Subject: Tracked patrol robot for our guarded sites

Hello,

We guard depots, solar parks and storage yards at night. We want a low tracked security patrol robot that a guard drives by radio from the gatehouse, watching through a movable camera on top. We expect to buy 100 a year.

It has to fit between parked vehicles and into our vans: at most 800 mm long, 600 mm wide and 550 mm high. Two people lift it in, so we ask for 25 kg. It must clear 25 mm door sills, drive at 1 m/s, climb 20 degree ramps with 5 kg of our equipment tied to its deck, and turn on the spot on asphalt.

A patrol lasts 3 hours. We have 24 V lithium chargers (29.4 V, 5 A), and charging must not mean opening the robot. Steady draw should stay within 360 W, even on the ramp with the load aboard.

The camera must turn round and round without unwinding, make a full turn within 5 seconds, and look from 10 degrees below level to straight up. It must work in the dark. The driver also needs a fixed view ahead. Guards want to speak through the robot, sound an alarm and see its position on a map.

It works outdoors in rain and dust, to IP54, in sun at up to 35 °C air temperature. People walk near it, so it needs a stop button within easy reach. It must stop by itself if the radio link drops, and stand still on the ramp with its power off.

We aim at about 9,000 euros each, and no more than 20,000 euros of tooling in all. How and where you have it made is up to you.

Regards,
Head of site equipment

The designer's answer:

**What the ramp and the spin ask of the tracks**

I budget 28.9 kg for the robot, already over the wish, and 5 kg of load: 33.9 kg, or 333 N. On a 20 degree ramp the weight pulls back with 114 N, 57 N a track. At a pitch radius of 76.4 mm that is 4.3 N m a sprocket, and I estimate 5.5 with drag. Nothing tips: with the tracks' middles 410 mm apart, the centre of mass would have to lie 563 mm up (205 / tan 20°), above the whole robot.

Spinning on asphalt is harder. Each side stands on two end wheels 520 mm apart and two rollers 184 mm apart, on average 176 mm from the middle. At friction 0.8 the sprocket needs 0.8 x 333 x 0.176 / 0.41 x 0.0764 = 8.7 N m, and the track's drag adds perhaps 1. If the end wheels carry everything it is 12.9. I choose drives rated 10 N m with an 18 N m peak. Stretching the tracks to the 800 mm limit, with the rollers spread in proportion, would raise the 8.7 to 10.6, above the rating before any drag, so I stay at 690 mm.

At 125 rpm and 480 mm of track a turn, the speed is 1 m/s. Motors wound for just that at 24 V would fall to 21 / 24 of it, 0.88 m/s, near the end of the battery. So they are wound for 125 x 24 / 21 = 143 rpm, and the driver holds them to 125. Their peak current rises from 13.5 to 15.4 A each, 31 A together, which a driver for 20 A each and a 35 A fuse bear.

The 360 W limit picks the gearbox. The ramp takes 2 x 5.5 x 13.1 = 144 W at the sprockets. A planetary gearbox at 0.85 and a motor at about 0.8 draw 212 W; with some 85 W of electronics that makes about 300. A worm gearbox at 0.5 would draw 360 W for the drives alone.

**Two motors on one line**

Both motors can lie across the rear, or one can go to each end. One at each end makes two different sides and runs one motor's leads the length of the hull. Across the rear, each unit reaches 158 mm in from the hull's side, so a 320 mm hull holds both with 4 mm between them. With 70 mm tracks the width over the hub caps is 508 mm.

A gearbox shaft shouldn't carry the track's pull. A turned housing therefore holds the gearbox and two 6002 bearings, and a separate 15 mm stainless shaft takes the gearbox's shaft in a keyed socket. The track is stiff, 50 N per millimetre of loop. I estimate that a 10 mm stone carried round a wheel adds 330 N to each run, so with 135 N of tension the wheel sees 2 x 465 = 930 N. The outer bearing lies almost under the track's middle and takes some 870 N, against a static rating near 2.8 kN. At 18 N m the hub key presses with 2,400 N on about 17 x 2 mm, 71 MPa, which 6061 takes.

The idler sits on a slotted slider with a jack screw. It moves 8 mm forward, enough for a track 1 % long. Sprung rollers would ride more softly, but at 1 m/s I accept fixed ones. Their brackets are the lowest thing between the tracks, at 29 mm; the belly is at 32.

**A hull without tooling, and where the tooling money goes**

A cast or moulded hull would use up the tooling budget. I weld it from laser-cut and bent 5052: a 2.5 mm tub, side plates and a 6 mm deck rim. Steel of 1.5 mm would weigh 11.8 kg/m² against 6.7. Welding pulls the sides out of true, so they are faced to 5.5 mm and bored afterwards; then drive, idler and rollers stand on one plane.

Tooling goes where it is needed. An endless corded track can only be moulded, and eight alike wheel discs a robot, 800 a year, justify a mould in glass-filled nylon. The head's covers, the brow and the sensor box are 100 a year each, so they are printed in ASA, which stands sunlight. Printing asks for flat floors to build on and brass inserts for threads. Hubs, rollers, housings and axles are turned; roller brackets and camera arms are cut from 6061 plate.

**Keeping rain off a moving camera**

An open pan-tilt head needs a weatherproof seal on each moving axis. With a fixed dome every seal stands still, so I put the cameras under a bought one, 216 mm across. It rules out a thermal camera, which can't see through polycarbonate, so night work rests on a low-light camera and two infrared lamps in the nose. The dome's top is at 497 mm; a mast up to the limit would gain only 53 mm.

Each axis has a NEMA 17 stepper and a 60:16 belt. Half the holding torque gives 0.26 / 2 x 3.75 = 0.49 N m, and I rate it 0.45. Tilting about 0.5 kg some 30 mm off its axis takes 0.15. Pan runs at 90 degrees a second. Absolute encoders on both axes let the board correct a slip without homing. A twelve-way slip ring under the hollow pan shaft makes the turning endless.

The dome is a greenhouse: 23 W from inside and 29 W of sun. A 40 mm fan draws air up through the front pod and a filter. With 1 W/K through the skin and 2.3 W/K in the air, the rise is 52 / 3.3 = 16 K.

**Power, stopping and wiring**

Three hours from a 428 Wh pack allow 143 W on average. Electronics take about 85; level driving at a drag of a tenth of the weight takes 33 W at the tracks, about 49 from the pack. That gives 3.2 hours. Charging goes through a sealed socket at the rear.

On the deck itself the stop button's top would be only 238 mm above ground, and people would have to stoop for it. A post, a 50 mm aluminium tube with a flange welded to each end, raises it to 540 mm. The button opens a safety relay, which drops the contactor and the spring brakes. A timer does the same 0.2 s after the computer's last pulse, and the computer stops pulsing when the link is lost. Each brake holds 0.5 x 25 = 12.5 N m against the ramp's 4.3.

A stereo camera behind the brow gives the view ahead. The loudspeaker sits in the pod; siren, satellite receiver and two tie-down bars stand on the deck. Motor leads stay at the rear. Head cables rise through a 30 mm hole in the head's base, with loops long enough to lift the deck before unplugging.

**Building and opening it**

The hull is welded, machined, fitted with its side nuts and rim standoffs, and coated. Each drive is built on the bench and enters from outside on a dowel. Tracks slide on before the outer wheel discs, which then shut them in. The loaded tray and battery are lowered through the deck opening. The head and the stop button's post are finished on the bench and screwed to the deck from below, and the deck goes on; antenna and hatch come last. No screwdriver reaches under the head, so the deck's front edge is folded down 25 mm to hold the gasket shut there. Fuses are under a four-screw hatch; changing the battery means lifting the deck with the head on it.

**Check against the request**

- Size: met, 690 x 508 x 540 mm, and 698 mm long with the idlers fully forward. Sills: met, 29 mm at the roller brackets.
- Mass: missed, an estimated 28.9 kg against 25. Question to the buyer: may it weigh more, if it drives into the van up a ramp?
- Speed: met by calculation at 24 V. Not shown near the end of the battery, where 21 V gives 143 x 21 / 24 = 125 rpm, 1 m/s, before any drop in leads and driver; a faster winding, with its higher current, is to be worked out, and tested at 21 V. Ramp: met, 5.5 of 10 N m.
- Turning on asphalt: within the 18 N m peak in both cases worked out above, but close to or over the continuous rating, so the longest spin that the motors' heating allows must be calculated, set in the driver and tested.
- Load: 5 kg is allowed for in the drives. The clear deck beside and behind the hatch is only some 50 to 110 mm wide; a broader load covers the hatch. Tied to the bar on the left alone, it could slide off, so a second bar lies across the right rear, behind the hatch.
- Power and 3 hours: about 300 W and 3.2 hours by calculation, to be tested; the second margin is thin, and 9 W of head lamps would use it up. It also leaves out ramps, spins and the pack's ageing, so the 3 hours aren't shown: a larger pack is needed, its size and mass still open.
- Camera: endless pan and a 4 s turn, met. Tilt from -10 to +90 degrees, met, though at the lowest angle the dome's ring shades about 8 % of the zoom lens. Unpowered, the camera sinks onto its stop.
- IP54, and 51 °C in the dome on a 35 °C day: to be tested. How hot the closed hull gets in the sun, with battery, electronics and drives inside, has yet to be calculated and held against their limits.
- Charging: met, from outside at 29.4 V and 5 A.
- Working in the dark: to be tested ahead, missed to the sides. The lamps light only the way ahead; to the sides the low-light camera depends on what light there is. Infrared lamps must go round the head, outside the dome, lit only on the side the camera faces; with the present pack, the 3 hours leave them less than 143 - 85 - 49 = 9 W, as driving their own and the bumpers' mass takes some of it. Their number, their beam and a sealed way in for their leads are to be worked out.
- View ahead, speech, alarm and position: provided, to be tested.
- Link loss and holding on the ramp: provided, to be tested.
- Stop button: provided, with its top 540 mm above ground, close to the 550 mm limit. A standing adult still has to bend a little for it; whether that is easy reach is to be tried. ISO 13850 recommends at least 600 mm, so the buyer must say whether the post may pass the height limit. The post hides a strip of the camera's view about 14 degrees wide, behind on the right.
- Price and tooling: not costed; quotes for both must be in before release. The welded hull, printed covers and bought drives, dome and electronics serve it, as does keeping moulds to track and disc.

The tracks have no scrapers or recoil springs, and nothing senses obstacles all round; the driver has to look. Soft bumpers at both ends must trip the safety relay on touching anyone; their depth, within the 102 mm of length left, and a safe speed near people are to be worked out.

**No bumpers, blind to the sides**

Bumpers, head lamps, the larger pack and the faster winding aren't yet in the model that follows; all four hold up its release. The mass they add isn't in the sums above.

design.py (build123d, millimetres) builds the pieces and their assembly, and ends with product, the parts list, where each made piece names the folder of its shop programs. Its other words: bodies: what moves as one, the first standing still; joins: how the copies of a body hold; joints: a tree, each at 0 in the pose drawn; couples: gears, screws, belts and cables; cables: drawn only; order: each copy with the way it comes from, and how far; show: about six seconds of the product at work; carries: the load of its use; yearly: how many are made in a year; spec: the ratings, loads, sizes and flows of such a product; drives: what moves each axis; tools: tool points with their payload. Part 1 of 4:

FILE: design.py
"""Tracked security patrol robot: skid-steered hull with a pan-tilt dome camera. +x is its left, -y ahead."""
import functools
import math

from build123d import *


# ---- Hull: origin on the floor under its middle
HULL_X, HULL_Y = 160, 322  # half width, half length
BELLY_Z, NOSE_Z, DECK_Z = 32, 160, 198
BELLY_R = 42
SKIN, PLATE, THIN, THICK, TUB_T = 3, 6, 2, 8, 2.5  # sheet and plate gauges
STEP_Y = -228  # the hull steps up to the deck here, behind the brow
GASKET, GASKET_GAP = 3, 2  # closed-cell EPDM foam, free and squeezed down to its stops
RIM_TOP = DECK_Z - SKIN - GASKET_GAP
RIM_Z, RIM_W = RIM_TOP - PLATE, 22
SIDE_T = PLATE - 0.5  # each side is faced, bored and drilled on the welded hull, so that drive, idler and rollers stand on one plane
WALL_X = HULL_X - SIDE_T
DECK_SCREW_X, DECK_SCREW_YS, END_SCREW_X = 148, (-217, -140, -64, 102, 206, 311), 50
FOOT_SCREWS = [(END_SCREW_X, DECK_SCREW_YS[-1]), (DECK_SCREW_X, DECK_SCREW_YS[-1])]  # these two hold the antenna foot too
RIM_HOLES = [(s * DECK_SCREW_X, y) for s in (1, -1) for y in DECK_SCREW_YS] + [(s * END_SCREW_X, DECK_SCREW_YS[-1]) for s in (1, -1)]
# No driver reaches beneath the head, so the deck's front edge is folded down: between the two corner screws the gasket's 1.1 N/mm lifts it by under 0.2.
DECK_LIP, DECK_BEND, DECK_PLAY = 25, 4, 1  # the fold's depth and inside radius; the deck's play to each fender
LIP_Y = STEP_Y - DECK_BEND - SKIN
SLEEVE, GASKET_HOLE = (4.3, 6.5), 7.5  # bore and outside of the sleeves round M4 screws
LAMP_X, LAMP_Z, LAMP_W, LAMP_H, LAMP_LIMB, LAMP_PROUD = 117, 117, 40, 60, 11, 3
LAMP_SEAT, LAMP_PLAY = 2.5, 0.4  # a lens bears on the nose by this rim all round, and its spigot has this play for the sealant
PANEL_Z, RESET_X, SWITCH_X, CHARGE_X, VENT_X = 150, -85, -15, 45, 95  # rear controls, all within the tracks' length
TYPE_PLATE, TYPE_AT = (92, 34, 0.5), (7, 101)
BROW_X, BROW_TOP, BROW_WALL, BROW_BLEND = 96, 204, 3, 5
BROW_FACE_TOP, BROW_REAR = (-317, 197), LIP_Y - 1  # y and z; y
SHOULDER_Y, SHOULDER_X = -278, 130
SLOT_W, SLOT_H, SLOT_UP, SLOT_BAR = 94, 16, 22, 3  # camera slot, its height along the brow's face, and the bar between its two eyes
BROW_SCREWS, BROW_SEAT, BROW_PLAY = [(s * 113, -258) for s in (1, -1)], 8, 0.5
EYE_Y, EYE_Z, EYE_SCREW_X, EYE_FOOT_Y, EYE_GLAND = -288, 182, 25, -271, (66, -262)  # driving camera
FENDER_X = 240
FENDER_LINE = [(-323, 160), (-305, 182), (-262, DECK_Z), (283, DECK_Z), (309, 187)]
FENDER_FLANGE, FENDER_DROP, FENDER_CORNER = (-252, 268), 26, 8
FLAP_X, FLAP_Y, FLAP_Z = 224, 313, 165  # the mud flap that hangs from its tail
FENDER_SCREW_YS, FENDER_SCREW_Z = [-200 + 112 * k for k in range(5)], 179

# ---- Running gear: z runs outward along each axle from the side plate's outer face
AXLE_Y, AXLE_Z = 260, 85
TRACK_W, TRACK_MID = 70, 45
WHEEL_R, CARCASS, CLEAT_H = 74, 7, 4
TRACK_PITCH, WHEEL_TEETH = 20, 24
LUG_W, LUG_H = 44, 5
# The polyester cords are the track's spring, 50 N to a millimetre of loop: a 10 mm stone carried round a wheel adds 330 N to each run, and the drive's peak stretches it 0.3 %.
CORD_R, CORD_W, CORD_T = TRACK_PITCH * WHEEL_TEETH / (2 * math.pi), TRACK_W - 6, 1  # the cord ply lies on the pitch line, with rubber over both edges
PLY_STRIP, PLY_STRIP_EVERY = 3, 2  # cured rubber strips across the ply, between the lugs, hold it off the smooth drum and fuse into the track
TRACK_LUGS = 4 * AXLE_Y // TRACK_PITCH + WHEEL_TEETH
BARREL = (22, 68)  # the hub's faces for the two discs
DISC_DEEP, DISC_TEETH_DEEP, DISC_WEB, DISC_WALL, DISC_RIM, DISC_DRAFT = 10, 8, 4, 3.4, 10, 1
STAR_POINTS, STAR_R, RECESS_R = 8, 70, 32.5
HUB_D, HUB_END, DISC_PCD = 46, 91, 55
WHEEL_TURN = 7.5
B6002, B6000, B688 = (15, 32, 9), (10, 26, 8), (8, 16, 5)  # ISO 15 bearings, all with two rubber seals: bore, outside, width
SPACER_L, PRESS = 14, 0.02  # an N7 seat lies this far under its ring, so that aluminium still grips it when warm; such bearings have C3 play
TILT_SEAT_D = B688[1] - 0.01  # M7
BONDED_SEAT_D = B688[1] + 0.02  # the bearing that locates the camera is bonded in, as the stepper warms its arm
BEARING_SPAN = 2 * B6002[2] + SPACER_L
DRIVE_SEAT, IDLER_SEAT = 19, 28  # where each bearing pair begins
GEARBOX_Z, GEARBOX_PCD, GEARBOX_PILOT, GEARBOX_SHAFT = -18, 52, (40, 3), (14, 30)  # the face of a size 60 planetary gearbox
DRIVE_BORE, DRIVE_LEAD_IN, FLANGE_D, FLANGE_PCD, FLANGE_TOP, NOSE_END = 66, 0.8, 88, 77, 8, 58
DRIVE_DOWEL, DOWEL_HOLE, DOWEL_PLAY = (0, FLANGE_PCD / 2), 4.02, 4.2  # clocks the drive, sockets upward
SHAFT_D, SHAFT_SEAL, END_WASHER = 15, (20, 28, 6), (24, 4)
HUB_SEAT = (NOSE_END + 1, 85)
KEY, KEY_DEPTH, HUB_KEYWAY, HUB_KEY_Z, MOTOR_KEY_Z = (22, 5), 3, 9.8, 72, -1  # DIN 6885 A 5 x 5 x 22
ORING_Z = -3  # middle of the housing's O-ring
SLIDER, SLIDER_W, SLIDER_T, SLIDER_SEAT = (-63, 108), 40, 10, 5
SLIDER_SEAT_W, SLIDER_RECESS = 13, (26, 2)
SLIDER_SCREWS, SLACKEN, TIGHTEN = (-47, 90), 7, 8  # takes up a track that is 0.9 % short or 1 % long; a key reaches the front screw between the spokes
JACK_AT, JACK_BLOCK, JACK_SCREW_Y, JACK_Z = 127, (18, 44, 18), 14, 8
ROLLER_Y, ROLLER_D, ROLLER_SEATS = 92, 60, (26, 56)
ROLLER_Z = AXLE_Z - WHEEL_R + ROLLER_D / 2
BRACKET_HOLES = [(17, 24), (-17, 24)]


def steps(start, *rows):
    """Rows of (diameter, up to z) as (diameter, from z, to z)."""
    return [(d, a, b) for a, (d, b) in zip([start] + [z for _, z in rows], rows)]


def ring_groove(d, z, width):
    return (d, min(z, z + width), max(z, z + width))


# Turned pieces: outside, bore, and the grooves in each. Circlip grooves to DIN 471 and DIN 472.
HUB_OUTSIDE = steps(14, (HUB_D, BARREL[0]), (64, BARREL[1]), (HUB_D, HUB_END))
HUB_WAIST = (BARREL[0] + 8, BARREL[1] - 8)
# The drive shaft is tight (k5) only in its bearings; seal sleeve and hub (H7) slide onto its end by hand. The key drives the hub,
# and the end screw clamps hub, sleeve, bearings and spacer against the shaft's shoulder.
SHAFT_END = (SHAFT_D - 0.03, DRIVE_SEAT + BEARING_SPAN - 0.5, HUB_SEAT[1] - 0.5)
DRIVE_HUB = dict(outside=HUB_OUTSIDE, bore=steps(14, (41, HUB_SEAT[0]), (SHAFT_D, HUB_SEAT[1]), (32, HUB_END)), grooves=[(48, *HUB_WAIST)])
IDLER_HUB = dict(outside=HUB_OUTSIDE, bore=steps(14, (28, IDLER_SEAT), (B6002[1] - PRESS, HUB_END)), grooves=[(42, *HUB_WAIST)], recesses=[ring_groove(33.7, IDLER_SEAT + BEARING_SPAN, 1.3)])
CAP_RING_Z = -3  # an O-ring keeps each cap in when cold loosens its fit
HUB_CAP = dict(outside=steps(-6, (32.07, 0), (HUB_D, 3)), bore=steps(-6, (26, 0)), grooves=[ring_groove(29.6, CAP_RING_Z - 1, 2)])
# One housing carries gearbox and bearings: the gearbox's register and the bearing seat are bored in one pass, and the shaft's socket is ground with its journal.
SOCKET = (GEARBOX_SHAFT[0] + 0.04, GEARBOX_Z + GEARBOX_PILOT[1] + 1, GEARBOX_Z + GEARBOX_SHAFT[1] + 1)
DRIVE_SHAFT = dict(outside=steps(SOCKET[1], (26, SOCKET[2] + 3), (20, DRIVE_SEAT), (SHAFT_D + 0.01, SHAFT_END[2])), bore=[SOCKET], grooves=[SHAFT_END])
BEARING_HOUSING = dict(outside=steps(GEARBOX_Z, (62, -SIDE_T - 1), (DRIVE_BORE - 0.15, 0), (FLANGE_D, FLANGE_TOP), (39, NOSE_END)),
                       bore=steps(GEARBOX_Z, (GEARBOX_PILOT[0] + 0.02, SOCKET[1]), (B6002[1], DRIVE_SEAT + BEARING_SPAN), (SHAFT_SEAL[1], NOSE_END)),
                       grooves=[ring_groove(DRIVE_BORE - 2.4, ORING_Z - 1, 2)], recesses=[ring_groove(33.7, DRIVE_SEAT, -1.3)])
SEAL_SLEEVE = dict(outside=steps(DRIVE_SEAT + BEARING_SPAN, (SHAFT_SEAL[0], HUB_SEAT[0])), bore=steps(DRIVE_SEAT + BEARING_SPAN, (SHAFT_D, HUB_SEAT[0])))
BEARING_SPACER = dict(outside=steps(0, (19.5, SPACER_L)), bore=steps(0, (15.2, SPACER_L)))
IDLER_AXLE = dict(outside=steps(SLIDER_T - SLIDER_RECESS[1], (SLIDER_RECESS[0] - 0.1, 22), (20, IDLER_SEAT), (14.99, 64)), grooves=[ring_groove(14.3, IDLER_SEAT + BEARING_SPAN, 1.1)])
# The roller's shoulder lies between its two bearings, and they between the axle's shoulder and a circlip.
ROLLER = dict(outside=steps(12, (ROLLER_D, 78)), bore=steps(12, (B6000[1] - PRESS, ROLLER_SEATS[0] + B6000[2]), (22, ROLLER_SEATS[1]), (B6000[1] - PRESS, 78)), grooves=[(36, *BARREL)])
ROLLER_AXLE = dict(outside=steps(THICK, (18, 24), (14, ROLLER_SEATS[0]), (9.99, 67)), grooves=[ring_groove(9.6, ROLLER_SEATS[1] + B6000[2], 1.1)])
ROLLER_CAP = dict(outside=steps(-6, (26.02, 0), (30, 2)), grooves=[ring_groove(23.6, CAP_RING_Z - 1, 2)])
AXLE_THREAD, SHAFT_THREAD = 15, 14  # depths of the M8 and M6 end threads
ROLLER_THREAD = 10.5

# ---- Inside the hull
TRAY, TRAY_LIP, TRAY_Z = (268, 400), 14, BELLY_Z + 10
TRAY_TOP = TRAY_Z + THIN
TRAY_SCREWS = [(s * 118, y) for s in (1, -1) for y in (-185, -40, 185)]
BATTERY, BATTERY_Y, PAD, PAD_GAP = (180, 120, 80), -115, 5, 3.5
STRAP_X, STRAP_W, STRAP_SCREW_Y, STRAP_PAD = 55, 20, 74, (24, 70)
STRAP_Y, STRAP_TOP = BATTERY[1] / 2 + GASKET_GAP, PAD_GAP + BATTERY[2] + GASKET_GAP
TRAY_WINDOWS = [((130, 70), (0, BATTERY_Y)), ((110, 70), (-50, 24)), ((80, 56), (-40, 155))]
POWER_BOARD, POWER_AT, POWER_HOLES, POWER_LIFT = (150, 100), (-50, 24), (140, 90), 8
BOARD_T = 1.6
POWER_PLUGS = {"supply": (-56, 43), "driver": (-38, 43), "contactor": (-4, 43), "left brake": (8, 43), "right brake": (19, 43), "control": (46, 43), "audio": (70, 22), "speaker": (70, -14),
               "relay": (-56, -43), "head": (-39, -43), "radio": (-23, -43), "switch": (-11, -43), "left lamp": (1, -43), "right lamp": (13, -43), "siren": (25, -43), "computer": (48, -43)}
UNITS = {  # bought boxes on the tray: length, width, height, sockets, turn, place
    "Motor driver": (110, 76, 28, 9, 0, (-40, 155)),
    "Computer": (80, 92, 32, 7, 0, (78, 28)),
    "Ethernet switch": (60, 36, 18, 4, 0, (74, 106)),
    "Radio": (56, 52, 22, 3, 0, (72, 164)),
    "Contactor": (42, 30, 34, 4, 0, (-5, 96)),
    "Fuse holder": (60, 18, 24, 5, 0, (-78, 101)),
    "Safety relay": (90, 24, 56, 5, 90, (-116, -112)),
}
EAR = 5  # a box's screws stand this far beyond its ends

# ---- On the deck
BOX, BOX_AT, BOX_CORNER, BOX_WALL = (142, 126, 56), (85, 20), 18, 4
BOX_FEET, BOX_LID_SCREWS, LID_BOSS_R, LID_STOP_R = (84, 84), (112, 96), 7, 4
LID_OVER, LID_RECESS = 5, (11, 3)
LID_Z = DECK_Z + BOX[2] + GASKET_GAP
BOX_PANEL_H, BOX_PANEL_T, BOX_PANEL_Z, PANEL_SCREWS = 47, 1.5, 28, (90, 36)
BOX_VENT_Z, BOX_VENT = 12, (6, 9, 2.5)  # on the front left corner: its hole, and its head's diameter and height
STUB_AT = (10, 38)  # on the lid
RECEIVER = (56, 40, 14)
SIREN, SIREN_AT, SIREN_SCREW_X = (64, 62, 24), (100, 118), 20
BAR_X, BAR_YS, BAR_TOP, BAR_DEEP = 130, (156, 305), (208, 231), 7
BAR_SCREW_YS = (176, 288)
REAR_BAR = (-290, 290)  # a second bar lies across the deck behind the hatch: its shift along x, and its y
GLAND_AT = (100, 268)
STOP_AT = (-90, 20)  # the stop button's post stands on the open right side of the deck
STOP_TUBE, STOP_FLANGE_D, STOP_PCD = (46, 50, 287), 70, 60  # the post's bore, outside and length; the flange at each end, and its screws
STOP_Z = DECK_Z + 2 * PLATE + STOP_TUBE[2] + SKIN  # top of the post's lid; the button adds 40, and the limit is 550
HATCH, HATCH_AT, HATCH_RIM = (148, 158), (-58, 155), 16  # over the fuses and plugs
HATCH_HOLES = (HATCH[0] - HATCH_RIM, HATCH[1] - HATCH_RIM)
HATCH_GASKET, HATCH_GAP = 8, 5  # free, and squeezed down to the standoffs
ANTENNA_AT, ANTENNA_H = (174, DECK_SCREW_YS[-1]), 169

# ---- Camera head: origin on the floor under the pan axis
HEAD_Y, DOME_Z = -166, 389
DOME_R, DOME_WALL, DOME_FLANGE_R, DOME_DRAFT, DOME_BLEND = 108, 2.4, 118, 3, 2
RING_Z, RING_T, RING_R, RING_SCREW_R, RING_FLOAT = 381, 4, 132, 125, 2
DOME_GASKET_Z = RING_Z - DOME_WALL - GASKET_GAP
HOUSING_ROWS = [(268, 106, 19), (304, 112.5, 10), (338, 120, 2), (362, 128, 0)]  # z, radius, y of the centre
HOUSING_Z, HOUSING_WALL = HOUSING_ROWS[0][0], 2.8
HOUSING_FLOOR, HOUSING_SLEEVE = 5.1, 5  # the floor and the fan's plinth come in whole layers of 0.3
COLLAR_Z, COLLAR_R, COLLAR_SEAM = *HOUSING_ROWS[-1][:2], 0.8
COLLAR_LIP, COLLAR_PLAY = (123, 125, 8), 1  # the lip's radii and height; the play a side takes both prints 0.3 % off their size, and the sealant
BASE_Z, BASE_Y, BASE_R, BASE_FLOOR = DECK_Z + 10, 44, (72, 77), 5
BAND_Z, BAND_Y, BAND_R, BASE_WALL = 235, 35, 86, 3.5
FOOT_PCD, CABLE_HOLE, DECK_HOLE, SPACER_BORE, HEAD_SEAL = 120, 30, 40, 100, (60, 14)
KERB, DRAIN = (CABLE_HOLE + 6, 6), 3  # a kerb keeps water from the cable way, and a hole at the rear lets it out
HEAD_SCREWS = [(i * FOOT_PCD / 8**0.5, BASE_Y + j * FOOT_PCD / 8**0.5) for i in (1, -1) for j in (1, -1)]
HOUSING_SCREWS = [(s * x, y) for s in (1, -1) for x, y in ((55, -20), (71, 66))]
NOTCH_W, NOTCH_Y, NOTCH_TOP = 60, -96, 358
POD_Y, POD_Z, POD_WALL, POD_SCREW_ZS, SPEAKER_Y = -112, 243, 2.5, (342, 260), -90
POD_BOSS_YS = (NOTCH_Y - 4, BAND_Y - BAND_R - 1)  # the faces that the pod is screwed to
HOOD_W, HOOD_Y, HOOD_Z, HOOD_R, HOOD_WALL, HOOD_CHIN = 96, (-85, 46), (-14, 64), 24, 2.5, 9  # about the dome's centre
HOOD_SEAM = (-58, 0.8, 0.5)  # y, width and depth of the seam behind its face
# x and z of the lenses. The wide camera looks 32 degrees down over the dome's ring when level, and 21 at the lowest tilt.
ZOOM_AT, WIDE_AT, WIDE_WINDOW = (-9, 32), (28, 29), (24, 20)
HOOD_BULGE, CAMERA_PLATE_Z, WIDE_LIFT = 24, -6, 15  # the z at which its face is upright
ZOOM_BLOCK, ZOOM_Y, WIDE_BLOCK, WIDE_Y = (49, 88, 60), -60, (21, 30, 28), -72  # the cameras' bodies and the y of their fronts
AXLE_BOSS = (26, 26, 8)
# Cooling. Air comes up through the pod and a filter mat, the fan blows it into the dome, and it leaves by two mats under the housing's overhang.
# 23 W of cameras and steppers and 29 W of sun, into 1 W/K of skin and 7 m3/h of air (2.3 W/K), make 16 K. In the cold the fan rests, and the head's own heat keeps the dome clear.
MAT, MAT_R, MAT_TURNS, MAT_LIP = (44, 20, 10), 88.5, (0, 39, -39), 1.5
FAN, FAN_Y, FAN_Z, FAN_PITCH, FAN_BORE = (40, 20), -62, 287.8, 32, 37.4
FAN_SCREWS = [(s * FAN_PITCH / 2, FAN_Y + s * FAN_PITCH / 2) for s in (1, -1)]
# Pan and tilt drives
HEAD_BOARD, HEAD_BOARD_Y, HEAD_BOARD_Z, HEAD_BOARD_HOLES = (80, 60), 68, 226, (72, 52)
HEAD_PLUGS = {"supply": (-23, -25), "slip ring": (-2, -25), "ring data": (16.5, -25), "data": (26, -25), "pan encoder": (35, -5), "fan": (35, 10), "pan motor": (20, 25)}
DRIVERS_AT = [(15, -4), (-13, -4)]  # the pan and the tilt stepper's driver, on that board
DRIVER_CARRIER, DRIVER_HEADER, DRIVER_CHIP, DRIVER_SINK = (15.2, 20.3), 2.5, (5, 5, 0.9), (9, 9, 12)
TURRET_BOARD, TURRET_AT, TURRET_HOLES, TURRET_LIFT = (54, 30), (18, -42), (46, 22), 6
TURRET_PLUGS = {"slip ring": (0, -10), "camera": (0, 4.8), "tilt motor": (-18, 0), "tilt encoder": (18, 0)}
PAN_PLATE_Z, PAN_PLATE_T, PAN_HUB_Z, PAN_HUB_PCD = 284, 4, 241, 54
PAN_POSTS = [(88, -8), (-88, -8), (45, 80), (-45, 80)]
PLATFORM_Z, PLATFORM_X, PLATFORM_Y, PLATFORM_PCD = 313, 66, (-60, 16), 30
PAN_PULLEY_Z, SLIP_PCD, SLIP_THREAD, PAN_WINDOW = 290, 35.5, 7, (50, 36)
PAN_SEAT = PAN_PLATE_Z - BEARING_SPAN
ARM_X, ARM_Z, ARM_SCREW_YS = 54, PLATFORM_Z + PAN_PLATE_T - DOME_Z, (-37, 4)
ARM_DOWEL_YS, ARM_DOWEL, ARM_DOWEL_HOLES = (-46, -5), (3, 8), (2.98, 3.03)  # two dowels set each arm's milled foot; tight in the platform, sliding in the arm
TILT_RANGE, TILT_PCD = (-10, 90), 17.5
# Each axis has an absolute encoder: a magnetic ring on its shaft, read from the side. The board knows the aim without homing, and drives back what a jolt has slipped.
PAN_RING, TILT_RING, RING_PLAY = (40, 58, 3), (24, 38, 2), 0.04  # bore, outside, thickness; play for the retaining compound
READER, READER_POST = (22, 22, 3), 22  # each reader lies 1 from its ring
READER_EDGE, READER_SCREWS = 6.5, [(9, 6.5), (9, -6.5)]  # it reaches so far in under the ring's rim; its holes, from that rim
PAN_READER_POSTS, TILT_READER_TAPS = [(PAN_RING[1] / 2 + x, y) for x, y in READER_SCREWS], [(y, -TILT_RING[1] / 2 - x) for x, y in READER_SCREWS]
BELT_TEETH, BELT_PITCH, BELT_C, BELT_LEAN = 100, 2, 60.37, 38  # GT2; the tilt belt leans forward from plumb
BIG_TEETH, SMALL_TEETH = 60, 16
TILT_MOTOR = (-BELT_C * math.sin(math.radians(BELT_LEAN)), -BELT_C * math.cos(math.radians(BELT_LEAN)))
TILT_PULLEY_X = ARM_X + THICK + 1
NEMA_PITCH, MOTOR_SLIDE = 31, (4, 1)  # NEMA 17 face; it slides in until the belt passes the flanges (3.3), and out to tension it
HOOD_SCREWS = [(i * 40, j * 22) for j in (-1, 1) for i in (1, -1)]
ZOOM_SCREWS, WIDE_SCREWS = [(ZOOM_AT[0], y) for y in (-45, 10)], [(WIDE_AT[0], WIDE_Y + y) for y in (8, 22)]
PAN_HUB = dict(outside=steps(PAN_HUB_Z, (44, PAN_PLATE_Z - 6), (64, PAN_PLATE_Z), (44, PAN_PLATE_Z + PAN_PLATE_T)), bore=steps(PAN_HUB_Z, (26, PAN_SEAT), (B6002[1] - PRESS, PAN_PLATE_Z + PAN_PLATE_T)), recesses=[ring_groove(33.7, PAN_PLATE_Z, 1.3)])
PAN_SHAFT = dict(outside=steps(248, (14.99, PAN_PLATE_Z), (19.98, PLATFORM_Z - 7), (PAN_RING[0], PLATFORM_Z), (19.98, PLATFORM_Z + 3)), bore=steps(248, (8, PLATFORM_Z + 3)), grooves=[ring_groove(14.3, PAN_SEAT, -1.1)])
LEAD_HOLE = 5  # takes a bush for one thin lead
FLAT_DEPTH, PAN_FLAT, TILT_FLAT = 0.5, (PAN_PULLEY_Z, PAN_PULLEY_Z + 7), (15, 22)
# The driven side locates the camera: its bearing lies between the axle's shoulder and a spacer behind the pulley. The other axle floats, for the printed hood's width.
TILT_SEAT, TILT_FLOAT = ARM_X - HOOD_W / 2, 1
DRIVEN_AXLE, CABLE_AXLE = [dict(outside=steps(-3, (8, 0), (TILT_RING[0], 3), (10, shoulder), (7.99, end)), bore=bore)
                           for shoulder, end, bore in ((TILT_SEAT, 31, []), (TILT_SEAT - TILT_FLOAT, 14, steps(-3, (LEAD_HOLE, 14))))]
TILT_SPACER_L = TILT_PULLEY_X - ARM_X - B688[2]
TILT_SPACER = dict(outside=steps(0, (10.5, TILT_SPACER_L)), bore=steps(0, (8.1, TILT_SPACER_L)))

CLEAR = {3: 3.4, 4: 4.5, 5: 5.5, 6: 6.6, 8: 9}  # ISO 273 medium
LOOSE_M4 = 5.5  # where a long printed piece, which shrinks, is screwed to metal
CLINCH = {3: (4.2, 6.3, 1.5), 4: (5.4, 7.9, 2), 6: (8.7, 11, 4)}  # hole, body, height
INSERT_L = {3: 5, 4: 6, 6: 12}
STANDOFF_D = {3: 4.2, 4: 7.1}
UP = (Align.CENTER, Align.CENTER, Align.MIN)
DOWN = (Align.CENTER, Align.CENTER, Align.MAX)


# ---------------------------------------------------------------- shared features
def grid(size, at=(0, 0)):
    return [(at[0] + i * size[0] / 2, at[1] + j * size[1] / 2) for i in (1, -1) for j in (1, -1)]


def circle(pcd, count, start=0):
    return [(pcd / 2 * math.cos(a), pcd / 2 * math.sin(a)) for a in (math.radians(start + 360 * k / count) for k in range(count))]


def ears(length, at=(0, 0), turn=0):
    return [(at[0] + x, at[1] + y) for x, y in circle(length + 2 * EAR, 2, turn)]


def stepped(rows, way, edge=0.4):
    """The (radius, z) line of an outside (way 1) or a bore (way -1), with a lead-in on every proud corner."""
    line = []
    for k, (d, a, b) in enumerate(rows):
        before, after = [rows[j][0] if 0 <= j < len(rows) else None for j in (k - 1, k + 1)]
        line += [(d / 2 - way * edge, a), (d / 2, a + edge)] if before is None or way * (d - before) > 0 else [(d / 2, a)]
        line += [(d / 2, b - edge), (d / 2 - way * edge, b)] if after is None or way * (d - after) > 0 else [(d / 2, b)]
    return line


def bore_line(outside, bore):
    if not bore:
        return [(0, outside[0][1]), (0, outside[-1][2])]
    blind = bore[-1][2] < outside[-1][2]
    return stepped(bore + [(0, bore[-1][2], outside[-1][2])], -1)[:-4] + [(0, bore[-1][2]), (0, outside[-1][2])] if blind else stepped(bore, -1)


def lathe_section(outside, bore=(), grooves=(), recesses=()):
    """The half section of a turned piece."""
    with BuildSketch(Plane.XZ) as section:
        Polygon(*stepped(outside, 1), *bore_line(outside, list(bore))[::-1], align=None)
        for d, a, b in grooves:
            with Locations((d / 2, a)):
                Rectangle(50, b - a, align=(Align.MIN, Align.MIN), mode=Mode.SUBTRACT)
        for d, a, b in recesses:
            with Locations((0, a)):
                Rectangle(d / 2, b - a, align=(Align.MIN, Align.MIN), mode=Mode.SUBTRACT)
    return section.sketch


def folded(plane, line, t, r):
    """The section of a sheet whose one face follows line; the metal lies to the right of it."""
    pts = [Vector(p) for p in line]
    ways = [(b - a).normalized() for a, b in zip(pts, pts[1:])]
    sides = [Vector(w.Y, -w.X) for w in ways]
    back = [p + (m + n) * (t / (1 + m.dot(n))) for p, m, n in zip(pts, sides[:1] + sides, sides + sides[-1:])]
    with BuildSketch(plane) as section:
        Polygon(*[(p.X, p.Y) for p in back + pts[::-1]], align=None)
        for k in range(1, len(pts) - 1):
            left = ways[k - 1].cross(ways[k]).Z > 0
            for corner, radius in ((pts[k], r if left else r + t), (back[k], r + t if left else r)):
                fillet(section.vertices().sort_by_distance(corner)[0], radius)
    return section.sketch


def pegs(places, d, depth):
    """Holes of one size as a cutter: each runs depth along -z of its place."""
    with BuildPart() as cutter:
        with Locations(*places):
            Cylinder(d / 2, depth, align=DOWN)
    return cutter.part


def sunk(places, d, depth):
    """Clearance holes countersunk for ISO 10642 heads, as a cutter."""
    with BuildPart() as cutter:
        with Locations(*places):
            Cylinder(CLEAR[d] / 2, depth, align=DOWN)
            Cone(0, 1.12 * d, 1.12 * d, align=DOWN)
    return cutter.part


def tapped(places, d, depth):
    """Blind threads with the drill's run-out and point, as a cutter."""
    core, pitch = d - PITCH[d], PITCH[d]
    with BuildPart() as cutter:
        for place in places:
            with Locations(place):
                Cylinder(d / 2, depth, align=DOWN)
                Cylinder(core / 2, depth + 2 * pitch, align=DOWN)
            with Locations(place * Pos(0, 0, -depth - 2 * pitch)):
                Cone(0, core / 2, 0.3 * core, align=DOWN)
    return cutter.part


def insert_holes(places, d):
    return pegs(places, d + 1, INSERT_L[d] + 1.5)


def on(points, z, flip=False):
    """Places on a level face; their z points up, or down if flipped."""
    return [Pos(x, y, z) * Rot(180 * flip, 0, 0) for x, y in points]


def facing(point, normal, x_dir=None):
    return Location(Plane(origin=point, z_dir=normal, x_dir=x_dir))


PITCH = {3: 0.5, 4: 0.7, 5: 0.8, 6: 1, 8: 1.25}
BROW_FACE = Plane(origin=(0, -HULL_Y, NOSE_Z), x_dir=(1, 0, 0), z_dir=(0, NOSE_Z - BROW_FACE_TOP[1], BROW_FACE_TOP[0] + HULL_Y))
SIDE_NUTS = ([(x - AXLE_Y, AXLE_Z) for x in SLIDER_SCREWS] + [(JACK_AT - AXLE_Y, AXLE_Z + s * JACK_SCREW_Y) for s in (1, -1)]
             + [(s * ROLLER_Y + y, ROLLER_Z + z) for s in (1, -1) for y, z in BRACKET_HOLES])
SIDE_TAPS = [(AXLE_Y + y, AXLE_Z + z) for y, z in circle(FLANGE_PCD, 6)] + [(y, FENDER_SCREW_Z) for y in FENDER_SCREW_YS]
SIDE_DOWEL = (AXLE_Y + DRIVE_DOWEL[0], AXLE_Z + DRIVE_DOWEL[1])
EYE_FEET = [(s * EYE_SCREW_X, EYE_FOOT_Y) for s in (1, -1)]
STRAP_SCREWS = grid((2 * STRAP_X, 2 * STRAP_SCREW_Y), (0, BATTERY_Y))
BATTERY_STOPS = grid((BATTERY[0] + 2 * PAD + STANDOFF_D[4], 70), (0, BATTERY_Y))
UNIT_SCREWS = [p for length, *_, turn, at in UNITS.values() for p in ears(length, at, turn)]
DECK_HEAD_SCREWS = [(x, y + HEAD_Y) for x, y in HEAD_SCREWS]
SIREN_SCREWS = [(SIREN_AT[0] + s * SIREN_SCREW_X, SIREN_AT[1]) for s in (1, -1)]
BAR_SCREWS = [(BAR_X, y) for y in BAR_SCREW_YS] + [(REAR_BAR[0] + y, REAR_BAR[1]) for y in BAR_SCREW_YS]
STOP_SCREWS = [(STOP_AT[0] + x, STOP_AT[1] + y) for x, y in circle(STOP_PCD, 4, 45)]
BOX_CABLE, DECK_BUSH, ARM_BUSH = (0, -34), (22, 19), (16, 13.6)  # hole and bore; the deck's pass a moulded USB-A plug, 16 x 8
DECK_CABLE = (BOX_AT[0] + BOX_CABLE[0], BOX_AT[1] + BOX_CABLE[1])


# ---------------------------------------------------------------- hull
def lamp_shape(inset=0.0):
    w, h = LAMP_W / 2 - inset, LAMP_H / 2 - inset
    x, y = LAMP_W / 2 - LAMP_LIMB + inset, LAMP_LIMB - LAMP_H / 2 - inset
    with BuildSketch() as shape:
        Polygon((-w, -h), (w, -h), (w, h), (x, h), (x, y), (-w, y), align=None)
        fillet(shape.vertices(), 2)
    return shape.sketch


def make_tub():
    with BuildPart() as tub:
        extrude(folded(Plane.YZ, [(HULL_Y, RIM_Z), (HULL_Y, BELLY_Z), (-HULL_Y, BELLY_Z), (-HULL_Y, NOSE_Z)], TUB_T, BELLY_R - TUB_T), amount=HULL_X, both=True)
        with BuildSketch(Plane.XZ.offset(HULL_Y)):
            with Locations((LAMP_X, LAMP_Z), (-LAMP_X, LAMP_Z)):
                add(lamp_shape(LAMP_SEAT))
        extrude(amount=-TUB_T, mode=Mode.SUBTRACT)
        with BuildSketch(Plane.XZ.offset(-HULL_Y)):
            for x, d in ((RESET_X, 22.3), (SWITCH_X, 22.3), (CHARGE_X, 16.2), (VENT_X, 12.2)):  # IEC 60947 22 mm, M16, M12
                with Locations((x, PANEL_Z)):
                    Circle(d / 2)
        extrude(amount=TUB_T, mode=Mode.SUBTRACT)
        add(pegs(on(TRAY_SCREWS, BELLY_Z + TUB_T), STANDOFF_D[4], TUB_T), mode=Mode.SUBTRACT)
    return tub.part


def make_left_side_plate():
    """Drawn flat, with its inner face on z = 0: x is the robot's y, y its height."""
    end, low = HULL_Y - TUB_T, BELLY_Z + TUB_T
    with BuildPart() as plate:
        with BuildSketch() as outline:
            Polygon((-end, low), (end, low), (end, RIM_Z), (STEP_Y, RIM_Z), (STEP_Y, NOSE_Z), (-end, NOSE_Z), align=None)
            fillet(outline.vertices().group_by(Axis.Y)[0], BELLY_R - TUB_T)
        extrude(amount=SIDE_T)
        add(pegs(on([(AXLE_Y, AXLE_Z)], SIDE_T), DRIVE_BORE, SIDE_T), mode=Mode.SUBTRACT)
        chamfer(plate.edges().filter_by(GeomType.CIRCLE).group_by(SortBy.RADIUS)[0].group_by(Axis.Z)[-1], DRIVE_LEAD_IN)  # leads the O-ring in
        for points, d in ((SIDE_NUTS, CLINCH[6][0]), (SIDE_TAPS, 4), ([SIDE_DOWEL], DOWEL_HOLE)):
            add(pegs(on(points, SIDE_T), d, SIDE_T), mode=Mode.SUBTRACT)
    return plate.part


def make_right_side_plate():
    return mirror(make_left_side_plate(), about=Plane.YZ)


def make_nose_shelf():
    with BuildPart() as shelf:
        extrude(folded(Plane.YZ, [(TUB_T - HULL_Y, NOSE_Z), (STEP_Y, NOSE_Z), (STEP_Y, RIM_Z)], SKIN, SKIN), amount=WALL_X, both=True)
        add(pegs(on(BROW_SCREWS + EYE_FEET, NOSE_Z), CLINCH[4][0], SKIN), mode=Mode.SUBTRACT)
        add(pegs(on([EYE_GLAND], NOSE_Z), 12.2, SKIN), mode=Mode.SUBTRACT)
    return shelf.part


def deck_outline(hole):
    length = HULL_Y - STEP_Y
    with BuildSketch() as outline:
        with Locations((0, STEP_Y + length / 2)):
            RectangleRounded(2 * HULL_X, length, 2)
            RectangleRounded(2 * (HULL_X - RIM_W), length - 2 * RIM_W, 8, mode=Mode.SUBTRACT)
        with Locations(*RIM_HOLES):
            Circle(hole / 2, mode=Mode.SUBTRACT)
    return outline.sketch


def make_deck_rim():
    with BuildPart() as rim:
        extrude(deck_outline(STANDOFF_D[4]), amount=PLATE)
    return rim.part


def make_deck_gasket():
    with BuildPart() as gasket:
        extrude(deck_outline(GASKET_HOLE), amount=GASKET)
    return gasket.part


def hatch_opening():
    with BuildSketch() as opening:
        RectangleRounded(HATCH[0] - 2 * HATCH_RIM, HATCH[1] - 2 * HATCH_RIM, 12)
    return opening.sketch


def make_deck():
    with BuildPart() as deck:
        extrude(folded(Plane.YZ, [(LIP_Y, SKIN - DECK_LIP), (LIP_Y, SKIN), (HULL_Y, SKIN)], SKIN, DECK_BEND), amount=HULL_X - DECK_PLAY, both=True)
        fillet(deck.edges().filter_by(Axis.Z).group_by(Axis.Y)[-1] + deck.edges().filter_by(Axis.Y).group_by(Axis.Z)[0], 2)
        with BuildSketch():
            with Locations(HATCH_AT):
                add(hatch_opening())
        extrude(amount=SKIN, mode=Mode.SUBTRACT)
        for points, d in ((RIM_HOLES + grid(BOX_FEET, BOX_AT) + SIREN_SCREWS + BAR_SCREWS + STOP_SCREWS, CLEAR[4]), (DECK_HEAD_SCREWS, CLEAR[6]), ([(0, HEAD_Y + BASE_Y)], DECK_HOLE),
                          ([DECK_CABLE, SIREN_AT, STOP_AT], DECK_BUSH[0]), ([GLAND_AT], 12.2), (grid(HATCH_HOLES, HATCH_AT), STANDOFF_D[4])):
            add(pegs(on(points, SKIN), d, SKIN), mode=Mode.SUBTRACT)
    return deck.part


def make_hatch():
    with BuildPart() as hatch:
        add(rounded_plate(*HATCH, THIN, 8))
        add(pegs(on(grid(HATCH_HOLES), THIN), CLEAR[4], THIN), mode=Mode.SUBTRACT)
    return hatch.part


def make_hatch_gasket():
    with BuildPart() as gasket:
        add(rounded_plate(*HATCH, HATCH_GASKET, 8))
        extrude(hatch_opening(), amount=HATCH_GASKET, mode=Mode.SUBTRACT)
        add(pegs(on(grid(HATCH_HOLES), HATCH_GASKET), GASKET_HOLE, HATCH_GASKET), mode=Mode.SUBTRACT)
    return gasket.part


def brow_body(inset):
    """Sloped shoulders with a facet at each corner, and the raised brow between them; inset gives the room inside."""
    low, rear, lip = NOSE_Z - inset, BROW_REAR - inset, NOSE_Z + 1.5
    slope = Plane(origin=(0, -HULL_Y, lip), z_dir=(0, lip - DECK_Z, SHOULDER_Y + HULL_Y))
    with BuildPart() as shoulders:
        with Locations((0, rear, low)):
            Box(2 * (HULL_X - BROW_PLAY - inset), HULL_Y + BROW_REAR - 2 * inset, DECK_Z - NOSE_Z, align=(Align.CENTER, Align.MAX, Align.MIN))
        split(bisect_by=slope.offset(-inset), keep=Keep.BOTTOM)
        for s in (1, -1):
            a, b, c = Vector(s * HULL_X, -HULL_Y, lip), Vector(s * SHOULDER_X, SHOULDER_Y, DECK_Z), Vector(s * HULL_X, BROW_REAR, DECK_Z)
            split(bisect_by=Plane(origin=a, z_dir=(c - a).cross(b - a) * s).offset(-inset), keep=Keep.BOTTOM)
    with BuildPart() as brow:
        with Locations((0, rear, low)):
            Box(2 * (BROW_X - inset), 100, BROW_TOP - NOSE_Z, align=(Align.CENTER, Align.MAX, Align.MIN))
        for plane in (BROW_FACE, Plane(origin=(0, *BROW_FACE_TOP), z_dir=(0, -1, 2)), Plane(origin=(0, BROW_REAR, DECK_Z), z_dir=(0, 1, 2)),
                      *[Plane(origin=(s * BROW_X, 0, DECK_Z + 1), z_dir=(s, 0, 3)) for s in (1, -1)]):
            split(bisect_by=plane.offset(-inset), keep=Keep.BOTTOM)
        if not inset:  # its crown is blended into the face and the flanks
            fillet([edge for edge in brow.edges() if min(v.Z for v in edge.vertices()) > BROW_FACE_TOP[1] - 0.1 and edge.center().Y < BROW_REAR - 0.1], BROW_BLEND)
        add(shoulders.part)
        split(bisect_by=BROW_FACE.offset(-inset), keep=Keep.BOTTOM)
    return brow.part


def make_brow_cover():
    with BuildPart() as cover:
        add(brow_body(0))
        add(brow_body(BROW_WALL), mode=Mode.SUBTRACT)
        with Locations(*on(BROW_SCREWS, NOSE_Z)):
            Cylinder(8, DECK_Z - NOSE_Z - 1, align=UP)
        with BuildSketch(BROW_FACE):
            with Locations((0, SLOT_UP)):
                RectangleRounded(SLOT_W, SLOT_H, 4)
                Rectangle(SLOT_BAR, SLOT_H, mode=Mode.SUBTRACT)
        extrude(amount=-BROW_WALL, mode=Mode.SUBTRACT)
        add(pegs(on(BROW_SCREWS, DECK_Z), 11, DECK_Z - NOSE_Z - BROW_SEAT), mode=Mode.SUBTRACT)
        add(pegs(on(BROW_SCREWS, DECK_Z), SLEEVE[1] + 1, DECK_Z - NOSE_Z), mode=Mode.SUBTRACT)
    return cover.part


def rounded_plate(length, width, t, r):
    with BuildPart() as plate:
        with BuildSketch():
            RectangleRounded(length, width, r)
        extrude(amount=t)
    return plate.part


def make_slot_window():
    return rounded_plate(SLOT_W + 12, SLOT_H + 10, THIN, 4)


def make_type_plate():
    return rounded_plate(*TYPE_PLATE, 2)


def make_lamp_lens():
    """Its cap lies on the nose at z = 0, and takes a blow to the hull; the spigot below locates it."""
    with BuildPart() as lens:
        extrude(lamp_shape(), amount=LAMP_PROUD)
        extrude(lamp_shape(LAMP_SEAT + LAMP_PLAY), amount=PLATE - LAMP_PROUD, dir=(0, 0, -1))
    return lens.part


def make_left_fender():
    inner, (front, rear) = HULL_X + 0.5, FENDER_FLANGE
    (y0, z0), (y1, z1), _, knee, tail = FENDER_LINE
    fold = (FLAP_Y, tail[1] + (FLAP_Y - tail[0]) * (tail[1] - knee[1]) / (tail[0] - knee[0]))
    with BuildPart() as fender:
        extrude(folded(Plane.YZ.offset(inner), FENDER_LINE, THIN, THIN), amount=FENDER_X - inner, dir=(1, 0, 0))
        fillet(fender.edges().sort_by_distance((FENDER_X, *tail))[:3].sort_by(SortBy.LENGTH)[0], FENDER_CORNER)
        extrude(folded(Plane.YZ.offset(inner), [tail, fold, (FLAP_Y, FLAP_Z)], THIN, THIN), amount=FLAP_X - inner, dir=(1, 0, 0))
        fillet(fender.edges().filter_by(Axis.Y).filter_by_position(Axis.Z, FLAP_Z - 0.1, FLAP_Z + 0.1), 3)
        with BuildSketch(Plane(origin=(0, y0, z0), x_dir=(1, 0, 0), z_dir=(0, z0 - z1, y1 - y0))):  # the front corner is cut away
            Polygon((FENDER_X - 48, 0), (FENDER_X, 0), (FENDER_X, 20), align=None)
        extrude(amount=-THIN, mode=Mode.SUBTRACT)
        with Locations((inner, (front + rear) / 2, DECK_Z)):  # the flange's bend, with a relief at each end
            Box(7, rear - front + 2 * THIN, THIN, align=(Align.MIN, Align.CENTER, Align.MAX), mode=Mode.SUBTRACT)
        extrude(folded(Plane.XZ.offset(-front), [(HULL_X, DECK_Z - FENDER_DROP), (HULL_X, DECK_Z), (HULL_X + 10, DECK_Z)], THIN, THIN), amount=rear - front, dir=(0, 1, 0))
        add(pegs([facing((HULL_X + THIN, y, FENDER_SCREW_Z), (1, 0, 0)) for y in FENDER_SCREW_YS], CLEAR[4], THIN), mode=Mode.SUBTRACT)
    return fender.part


def make_right_fender():
    return mirror(make_left_fender(), about=Plane.YZ)


def make_camera_bracket():
    with BuildPart() as bracket:
        extrude(folded(Plane.YZ, [(EYE_FOOT_Y + 9, NOSE_Z), (EYE_Y, NOSE_Z), (EYE_Y, EYE_Z + 8)], THIN, THIN), amount=EYE_SCREW_X + 10, both=True)
        add(pegs(on(EYE_FEET, NOSE_Z + THIN), CLEAR[4], THIN), mode=Mode.SUBTRACT)
        add(pegs([facing((x, EYE_Y + THIN, EYE_Z), (0, 1, 0)) for x, _ in EYE_FEET], CLEAR[3], THIN), mode=Mode.SUBTRACT)
    return bracket.part


def make_tray():
    x = TRAY[0] / 2
    with BuildPart() as tray:
        extrude(folded(Plane.XZ, [(x, TRAY_Z + TRAY_LIP), (x, TRAY_Z), (-x, TRAY_Z), (-x, TRAY_Z + TRAY_LIP)], THIN, THIN), amount=TRAY[1] / 2, both=True)
        for points, d in ((TRAY_SCREWS, CLEAR[4]), (STRAP_SCREWS, CLINCH[4][0]), (UNIT_SCREWS, CLINCH[3][0]), (grid(POWER_HOLES, POWER_AT), STANDOFF_D[3]), (BATTERY_STOPS, STANDOFF_D[4])):
            add(pegs(on(points, TRAY_TOP), d, THIN), mode=Mode.SUBTRACT)
        for size, at in TRAY_WINDOWS:
            with Locations((*at, TRAY_Z)):
                add(rounded_plate(*size, THIN, 8), mode=Mode.SUBTRACT)
    return tray.part


def make_battery_strap():
    y, top, foot = STRAP_Y, STRAP_TOP, STRAP_SCREW_Y + 8
    with BuildPart() as strap:
        extrude(folded(Plane.YZ, [(foot, 0), (y, 0), (y, top), (-y, top), (-y, 0), (-foot, 0)], THIN, THIN), amount=STRAP_W / 2, both=True)
        add(pegs(on([(0, STRAP_SCREW_Y), (0, -STRAP_SCREW_Y)], THIN), CLEAR[4], THIN), mode=Mode.SUBTRACT)
    return strap.part


def make_strap_pad():
    """Three line each strap, so that no metal touches the pack."""
    return rounded_plate(*STRAP_PAD, GASKET, 3)


def make_battery_pad():
    with BuildPart() as pad:
        add(rounded_plate(BATTERY[0] - 10, BATTERY[1] - 10, PAD, 5))
        add(rounded_plate(BATTERY[0] - 40, BATTERY[1] - 40, PAD, 5), mode=Mode.SUBTRACT)
    return pad.part


BUFFER = (100, 20)


def make_battery_buffer():
    return rounded_plate(*BUFFER, PAD, 3)


def bare_board(size, holes):
    with BuildPart() as board:
        Box(*size, BOARD_T, align=UP)
        add(pegs(on(grid(holes), BOARD_T), 3.2, BOARD_T), mode=Mode.SUBTRACT)
    return board.part


def make_power_board():
    return bare_board(POWER_BOARD, POWER_HOLES)


# ---------------------------------------------------------------- running gear
def track_place(s):
    """The place at s along the cord line, clockwise from the top of the idler: origin on the inner face, y outward."""
    run = 2 * AXLE_Y
    half, s = divmod(s, run + TRACK_PITCH * WHEEL_TEETH / 2)
    return Rot(0, 0, 180 * half) * Pos(min(s, run) - AXLE_Y, 0) * Rot(0, 0, -math.degrees(max(s - run, 0) / CORD_R)) * Pos(0, WHEEL_R)


def make_track_cord():
    with BuildPart() as ply:
        with BuildSketch(Plane.XY.offset(-CORD_W / 2)):
            SlotCenterToCenter(2 * AXLE_Y, 2 * CORD_R + CORD_T)
            SlotCenterToCenter(2 * AXLE_Y, 2 * CORD_R - CORD_T, mode=Mode.SUBTRACT)
        extrude(amount=CORD_W)
        with BuildSketch():
            with Locations(*[track_place((k + 0.5) * TRACK_PITCH) for k in range(0, TRACK_LUGS, PLY_STRIP_EVERY)]):
                Rectangle(PLY_STRIP, 2 * (CORD_R - WHEEL_R))
            SlotCenterToCenter(2 * AXLE_Y, 2 * WHEEL_R, mode=Mode.SUBTRACT)
        extrude(amount=LUG_W / 2 - 2, both=True)
    return ply.part


def track_body():
    with BuildPart() as track:
        with BuildSketch():
            SlotCenterToCenter(2 * AXLE_Y, 2 * (WHEEL_R + CARCASS))
            with Locations(*[track_place(k * TRACK_PITCH) for k in range(0, TRACK_LUGS, 2)]):
                Polygon((-5, CARCASS - 1), (5, CARCASS - 1), (3, CARCASS + CLEAT_H), (-3, CARCASS + CLEAT_H), align=None)
            SlotCenterToCenter(2 * AXLE_Y, 2 * WHEEL_R, mode=Mode.SUBTRACT)
        extrude(amount=TRACK_W / 2, both=True)
        with BuildSketch():
            with Locations(*[track_place(k * TRACK_PITCH) for k in range(TRACK_LUGS)]):
                Polygon((-6.2, -LUG_H), (6.2, -LUG_H), (7.8, 1), (-7.8, 1), align=None)
        extrude(amount=LUG_W / 2, both=True)
    return track.part


def make_track():
    """Endless rubber track, cured round its cord ply."""
    with BuildPart() as track:
        add(track_body())
        add(make_track_cord(), mode=Mode.SUBTRACT)
    return track.part

def make_wheel_disc():
    """Parted at z = 0: rim, star and hub ring above, the teeth below. They stand free, so the lugs push stones and mud through between them."""
    lean = math.tan(math.radians(DISC_DRAFT))
    root, a = WHEEL_R - LUG_H - 1.5, DISC_DEEP * lean
    band, web = WHEEL_R - DISC_WALL - 0.4, WHEEL_R - DISC_RIM
    apothem = STAR_R * math.cos(3 * math.pi / STAR_POINTS)
    with BuildPart() as disc:
        with BuildSketch():
            with Locations(Rot(0, 0, 180 / STAR_POINTS) * Pos(apothem, 0)):
                Rectangle(DISC_WALL, 2 * math.sqrt((STAR_R + 1) ** 2 - apothem**2))
        spoke = extrude(amount=DISC_DEEP, taper=DISC_DRAFT, mode=Mode.PRIVATE)
        with PolarLocations(0, STAR_POINTS):
            add(spoke)
        Cylinder(RECESS_R + 1, DISC_DEEP, align=UP, mode=Mode.SUBTRACT)
        with BuildSketch(Plane.XZ):
            Polygon((web, 0), (WHEEL_R, 0), (WHEEL_R - a, DISC_DEEP), (band + a, DISC_DEEP), (band, DISC_WALL), (web + DISC_WALL * lean, DISC_WALL), align=None)
            Polygon((HUB_D / 2 + 0.1, 0), (RECESS_R + DISC_WALL, 0), (RECESS_R + DISC_WALL - a, DISC_DEEP), (RECESS_R + a, DISC_DEEP), (RECESS_R, DISC_WEB), (HUB_D / 2 + 0.1 + DISC_WEB * lean, DISC_WEB), align=None)
        revolve(axis=Axis.Z)
        with BuildSketch():
            Polygon((web + 0.5, -1.5), (root, -2.6), (WHEEL_R - 0.3, -1.7), (WHEEL_R - 0.3, 1.7), (root, 2.6), (web + 0.5, 1.5), align=None)
        tooth = extrude(amount=DISC_TEETH_DEEP, dir=(0, 0, -1), taper=DISC_DRAFT, mode=Mode.PRIVATE)
        with PolarLocations(0, WHEEL_TEETH):
            add(tooth)
        with Locations(*on(circle(DISC_PCD, 4, 45), 0)):
            Cone(CLEAR[4] / 2, CLEAR[4] / 2 + DISC_WEB * lean, DISC_WEB, align=UP, mode=Mode.SUBTRACT)
        with Locations(*on(circle(2 * (RECESS_R + DISC_WALL), STAR_POINTS, 180 / STAR_POINTS), 0)):  # cores out the spokes' crossings
            Cone(1.4, 1.4 + a, DISC_DEEP, align=UP, mode=Mode.SUBTRACT)
    return disc.part


def wheel_hub(section):
    with BuildPart() as hub:
        revolve(lathe_section(**section), axis=Axis.Z)
        add(pegs(on(circle(DISC_PCD, 4, 45), BARREL[1]), 4, BARREL[1] - BARREL[0]), mode=Mode.SUBTRACT)
    return hub.part


def make_idler_hub():
    return wheel_hub(IDLER_HUB)


def make_drive_hub():
    with BuildPart() as hub:
        add(wheel_hub(DRIVE_HUB))
        with Locations((0, 0, HUB_SEAT[0])):  # DIN 6885 keyway
            Box(HUB_KEYWAY, KEY[1], HUB_SEAT[1] - HUB_SEAT[0], align=(Align.MIN, Align.CENTER, Align.MIN), mode=Mode.SUBTRACT)
    return hub.part


def plain_turned(section):
    with BuildPart() as piece:
        revolve(lathe_section(**section), axis=Axis.Z)
    return piece.part


def make_hub_cap():
    return plain_turned(HUB_CAP)


def make_bearing_spacer():
    return plain_turned(BEARING_SPACER)


def make_seal_sleeve():
    return plain_turned(SEAL_SLEEVE)


def make_roller():
    return plain_turned(ROLLER)


def make_roller_cap():
    return plain_turned(ROLLER_CAP)


def keyway(middle, length, floor, depth, width=KEY[1]):
    with BuildPart() as cutter:
        with BuildSketch(Plane.YZ.offset(floor)):
            with Locations((0, middle)):
                SlotOverall(length, width, rotation=90)
        extrude(amount=depth)
    return cutter.part


SOCKET_SLOT_END = MOTOR_KEY_Z + KEY[0] / 2 + 1.5


def make_drive_shaft():
    with BuildPart() as shaft:
        revolve(lathe_section(**DRIVE_SHAFT), axis=Axis.Z)
        add(keyway(HUB_KEY_Z, KEY[0], SHAFT_D / 2 - KEY_DEPTH, KEY[1]), mode=Mode.SUBTRACT)
        add(keyway(SOCKET_SLOT_END - 20, 40, 0, 14), mode=Mode.SUBTRACT)  # the round nose of the gearbox's key leads it into this slot
        add(tapped([Pos(0, 0, DRIVE_SHAFT["outside"][-1][2])], 6, SHAFT_THREAD), mode=Mode.SUBTRACT)
    return shaft.part


def make_bearing_housing():
    with BuildPart() as housing:
        revolve(lathe_section(**BEARING_HOUSING), axis=Axis.Z)
        add(sunk(on(circle(FLANGE_PCD, 6), FLANGE_TOP), 4, FLANGE_TOP), mode=Mode.SUBTRACT)
        add(sunk(on(circle(GEARBOX_PCD, 4, 45), FLANGE_TOP), 5, FLANGE_TOP - GEARBOX_Z), mode=Mode.SUBTRACT)
        add(pegs(on([DRIVE_DOWEL], FLANGE_TOP), DOWEL_PLAY, FLANGE_TOP), mode=Mode.SUBTRACT)
    return housing.part


def stub_axle(section, thread):
    with BuildPart() as axle:
        revolve(lathe_section(**section), axis=Axis.Z)
        add(tapped(on([(0, 0)], section["outside"][0][1], flip=True), 8, thread), mode=Mode.SUBTRACT)
    return axle.part


def make_idler_axle():
    return stub_axle(IDLER_AXLE, AXLE_THREAD)


def make_roller_axle():
    return stub_axle(ROLLER_AXLE, ROLLER_THREAD)


def make_idler_slider():
    with BuildPart() as slider:
        with BuildSketch():
            with Locations((sum(SLIDER) / 2, 0)):
                RectangleRounded(SLIDER[1] - SLIDER[0], SLIDER_W, 8)
        extrude(amount=SLIDER_T)
        for width, floor in ((CLEAR[6], 0), (SLIDER_SEAT_W, SLIDER_SEAT)):
            with BuildSketch(Plane.XY.offset(floor)):
                with Locations(*[(x + (TIGHTEN - SLACKEN) / 2, 0) for x in SLIDER_SCREWS]):
                    SlotCenterToCenter(SLACKEN + TIGHTEN, width)
            extrude(amount=SLIDER_T, mode=Mode.SUBTRACT)
        add(pegs([Pos(0, 0, SLIDER_T)], *SLIDER_RECESS), mode=Mode.SUBTRACT)  # pilots the axle's foot
        add(sunk(on([(0, 0)], 0, flip=True), 8, SLIDER_T), mode=Mode.SUBTRACT)
    return slider.part


def make_jack_block():
    with BuildPart() as block:
        Box(*JACK_BLOCK, align=UP)
        add(pegs(on([(0, JACK_SCREW_Y), (0, -JACK_SCREW_Y)], JACK_BLOCK[2]), CLEAR[6], JACK_BLOCK[2]), mode=Mode.SUBTRACT)
        add(pegs([facing((JACK_BLOCK[0] / 2, 0, JACK_Z), (1, 0, 0))], 6, JACK_BLOCK[0]), mode=Mode.SUBTRACT)
    return block.part


def round_cornered(points, r):
    """A convex outline that passes r outside the points."""
    with BuildSketch() as outline:
        Polygon(*points, align=None)
        offset(amount=r)
    return outline.sketch


def make_roller_bracket():
    with BuildPart() as bracket:
        extrude(round_cornered([(0, 0), *BRACKET_HOLES], 12), amount=THICK)
        add(sunk(on(BRACKET_HOLES, THICK), 6, THICK), mode=Mode.SUBTRACT)
        add(sunk(on([(0, 0)], 0, flip=True), 8, THICK), mode=Mode.SUBTRACT)
    return bracket.part


# ---------------------------------------------------------------- on the deck
def octagon(grow):
    """The sensor box's plan, grown all round."""
    with BuildSketch() as plan:
        Rectangle(BOX[0] + 2 * grow, BOX[1] + 2 * grow)
        chamfer(plan.vertices(), BOX_CORNER + grow * (2 - math.sqrt(2)))
    return plan.sketch


BOX_FRONTS = [facing((0, s * (BOX[1] / 2 - BOX_PANEL_T), BOX_PANEL_Z), (0, s, 0), (1, 0, 0)) for s in (-1, 1)]
BOX_SIDES = [facing((s * (BOX[0] / 2 - BOX_PANEL_T), 0, BOX_PANEL_Z), (s, 0, 0), (0, 1, 0)) for s in (1, -1)]
FRONT_PANEL_W, SIDE_PANEL_W = [size - 2 * BOX_CORNER - 5 for size in BOX[:2]]
BOX_BOSS_H = 10
PANEL_SEATS = [front * place for front in BOX_FRONTS for place in on(grid(PANEL_SCREWS), 0)]
BOX_CORNER_FACE = facing(((BOX[0] - BOX_CORNER) / 2, (BOX_CORNER - BOX[1]) / 2, BOX_VENT_Z), (1, -1, 0))


def make_sensor_box():
    with BuildPart() as box:
        extrude(octagon(0), amount=BOX[2])
        extrude(octagon(-BOX_WALL).moved(Pos(0, 0, 3)), amount=BOX[2], mode=Mode.SUBTRACT)
        with Locations(*grid(BOX_LID_SCREWS)):
            Cylinder(LID_BOSS_R, BOX[2], align=UP)
            Cylinder(LID_STOP_R, BOX[2] + GASKET_GAP, align=UP)
        with Locations(*grid(BOX_FEET), *ears(RECEIVER[0])):
            Cylinder(5.5, BOX_BOSS_H, align=UP)
        with Locations(*PANEL_SEATS):
            Cylinder(4.5, INSERT_L[3] + 3, align=DOWN)
        for places, width in ((BOX_FRONTS, FRONT_PANEL_W), (BOX_SIDES, SIDE_PANEL_W)):
            with Locations(*places):
                add(rounded_plate(width + 0.6, BOX_PANEL_H + 0.6, BOX_PANEL_T, 2), mode=Mode.SUBTRACT)
        add(insert_holes(on(grid(BOX_LID_SCREWS), BOX[2] + GASKET_GAP) + on(grid(BOX_FEET), 0, flip=True), 4), mode=Mode.SUBTRACT)
        add(insert_holes(on(ears(RECEIVER[0]), BOX_BOSS_H) + PANEL_SEATS, 3), mode=Mode.SUBTRACT)
        add(pegs([BOX_CORNER_FACE], BOX_VENT[0], 2 * LID_BOSS_R + 2), mode=Mode.SUBTRACT)
        add(pegs(on([BOX_CABLE], 3), DECK_BUSH[0], 3), mode=Mode.SUBTRACT)
    return box.part


def make_front_panel():
    with BuildPart() as panel:
        add(rounded_plate(FRONT_PANEL_W, BOX_PANEL_H, BOX_PANEL_T, 2))
        add(pegs(on(grid(PANEL_SCREWS), BOX_PANEL_T), CLEAR[3], BOX_PANEL_T), mode=Mode.SUBTRACT)
    return panel.part


def make_side_panel():
    return rounded_plate(SIDE_PANEL_W, BOX_PANEL_H, BOX_PANEL_T, 2)


def make_box_gasket():
    with BuildPart() as gasket:
        with BuildSketch():
            add(octagon(0))
            add(octagon(-BOX_WALL - 1), mode=Mode.SUBTRACT)
            with Locations(*grid(BOX_LID_SCREWS)):
                Circle(LID_BOSS_R + 0.5)
                Circle(LID_STOP_R + 0.2, mode=Mode.SUBTRACT)
        extrude(amount=GASKET)
    return gasket.part


def make_box_lid():
    with BuildPart() as lid:
        with BuildSketch() as outline:
            add(octagon(LID_OVER))
            fillet(outline.vertices(), 8)
        extrude(amount=PLATE)
        add(pegs(on(grid(BOX_LID_SCREWS), PLATE), LOOSE_M4, PLATE), mode=Mode.SUBTRACT)
        add(pegs(on(grid(BOX_LID_SCREWS), PLATE), *LID_RECESS), mode=Mode.SUBTRACT)
        add(pegs(on([STUB_AT], PLATE), 8.4, PLATE), mode=Mode.SUBTRACT)
    return lid.part
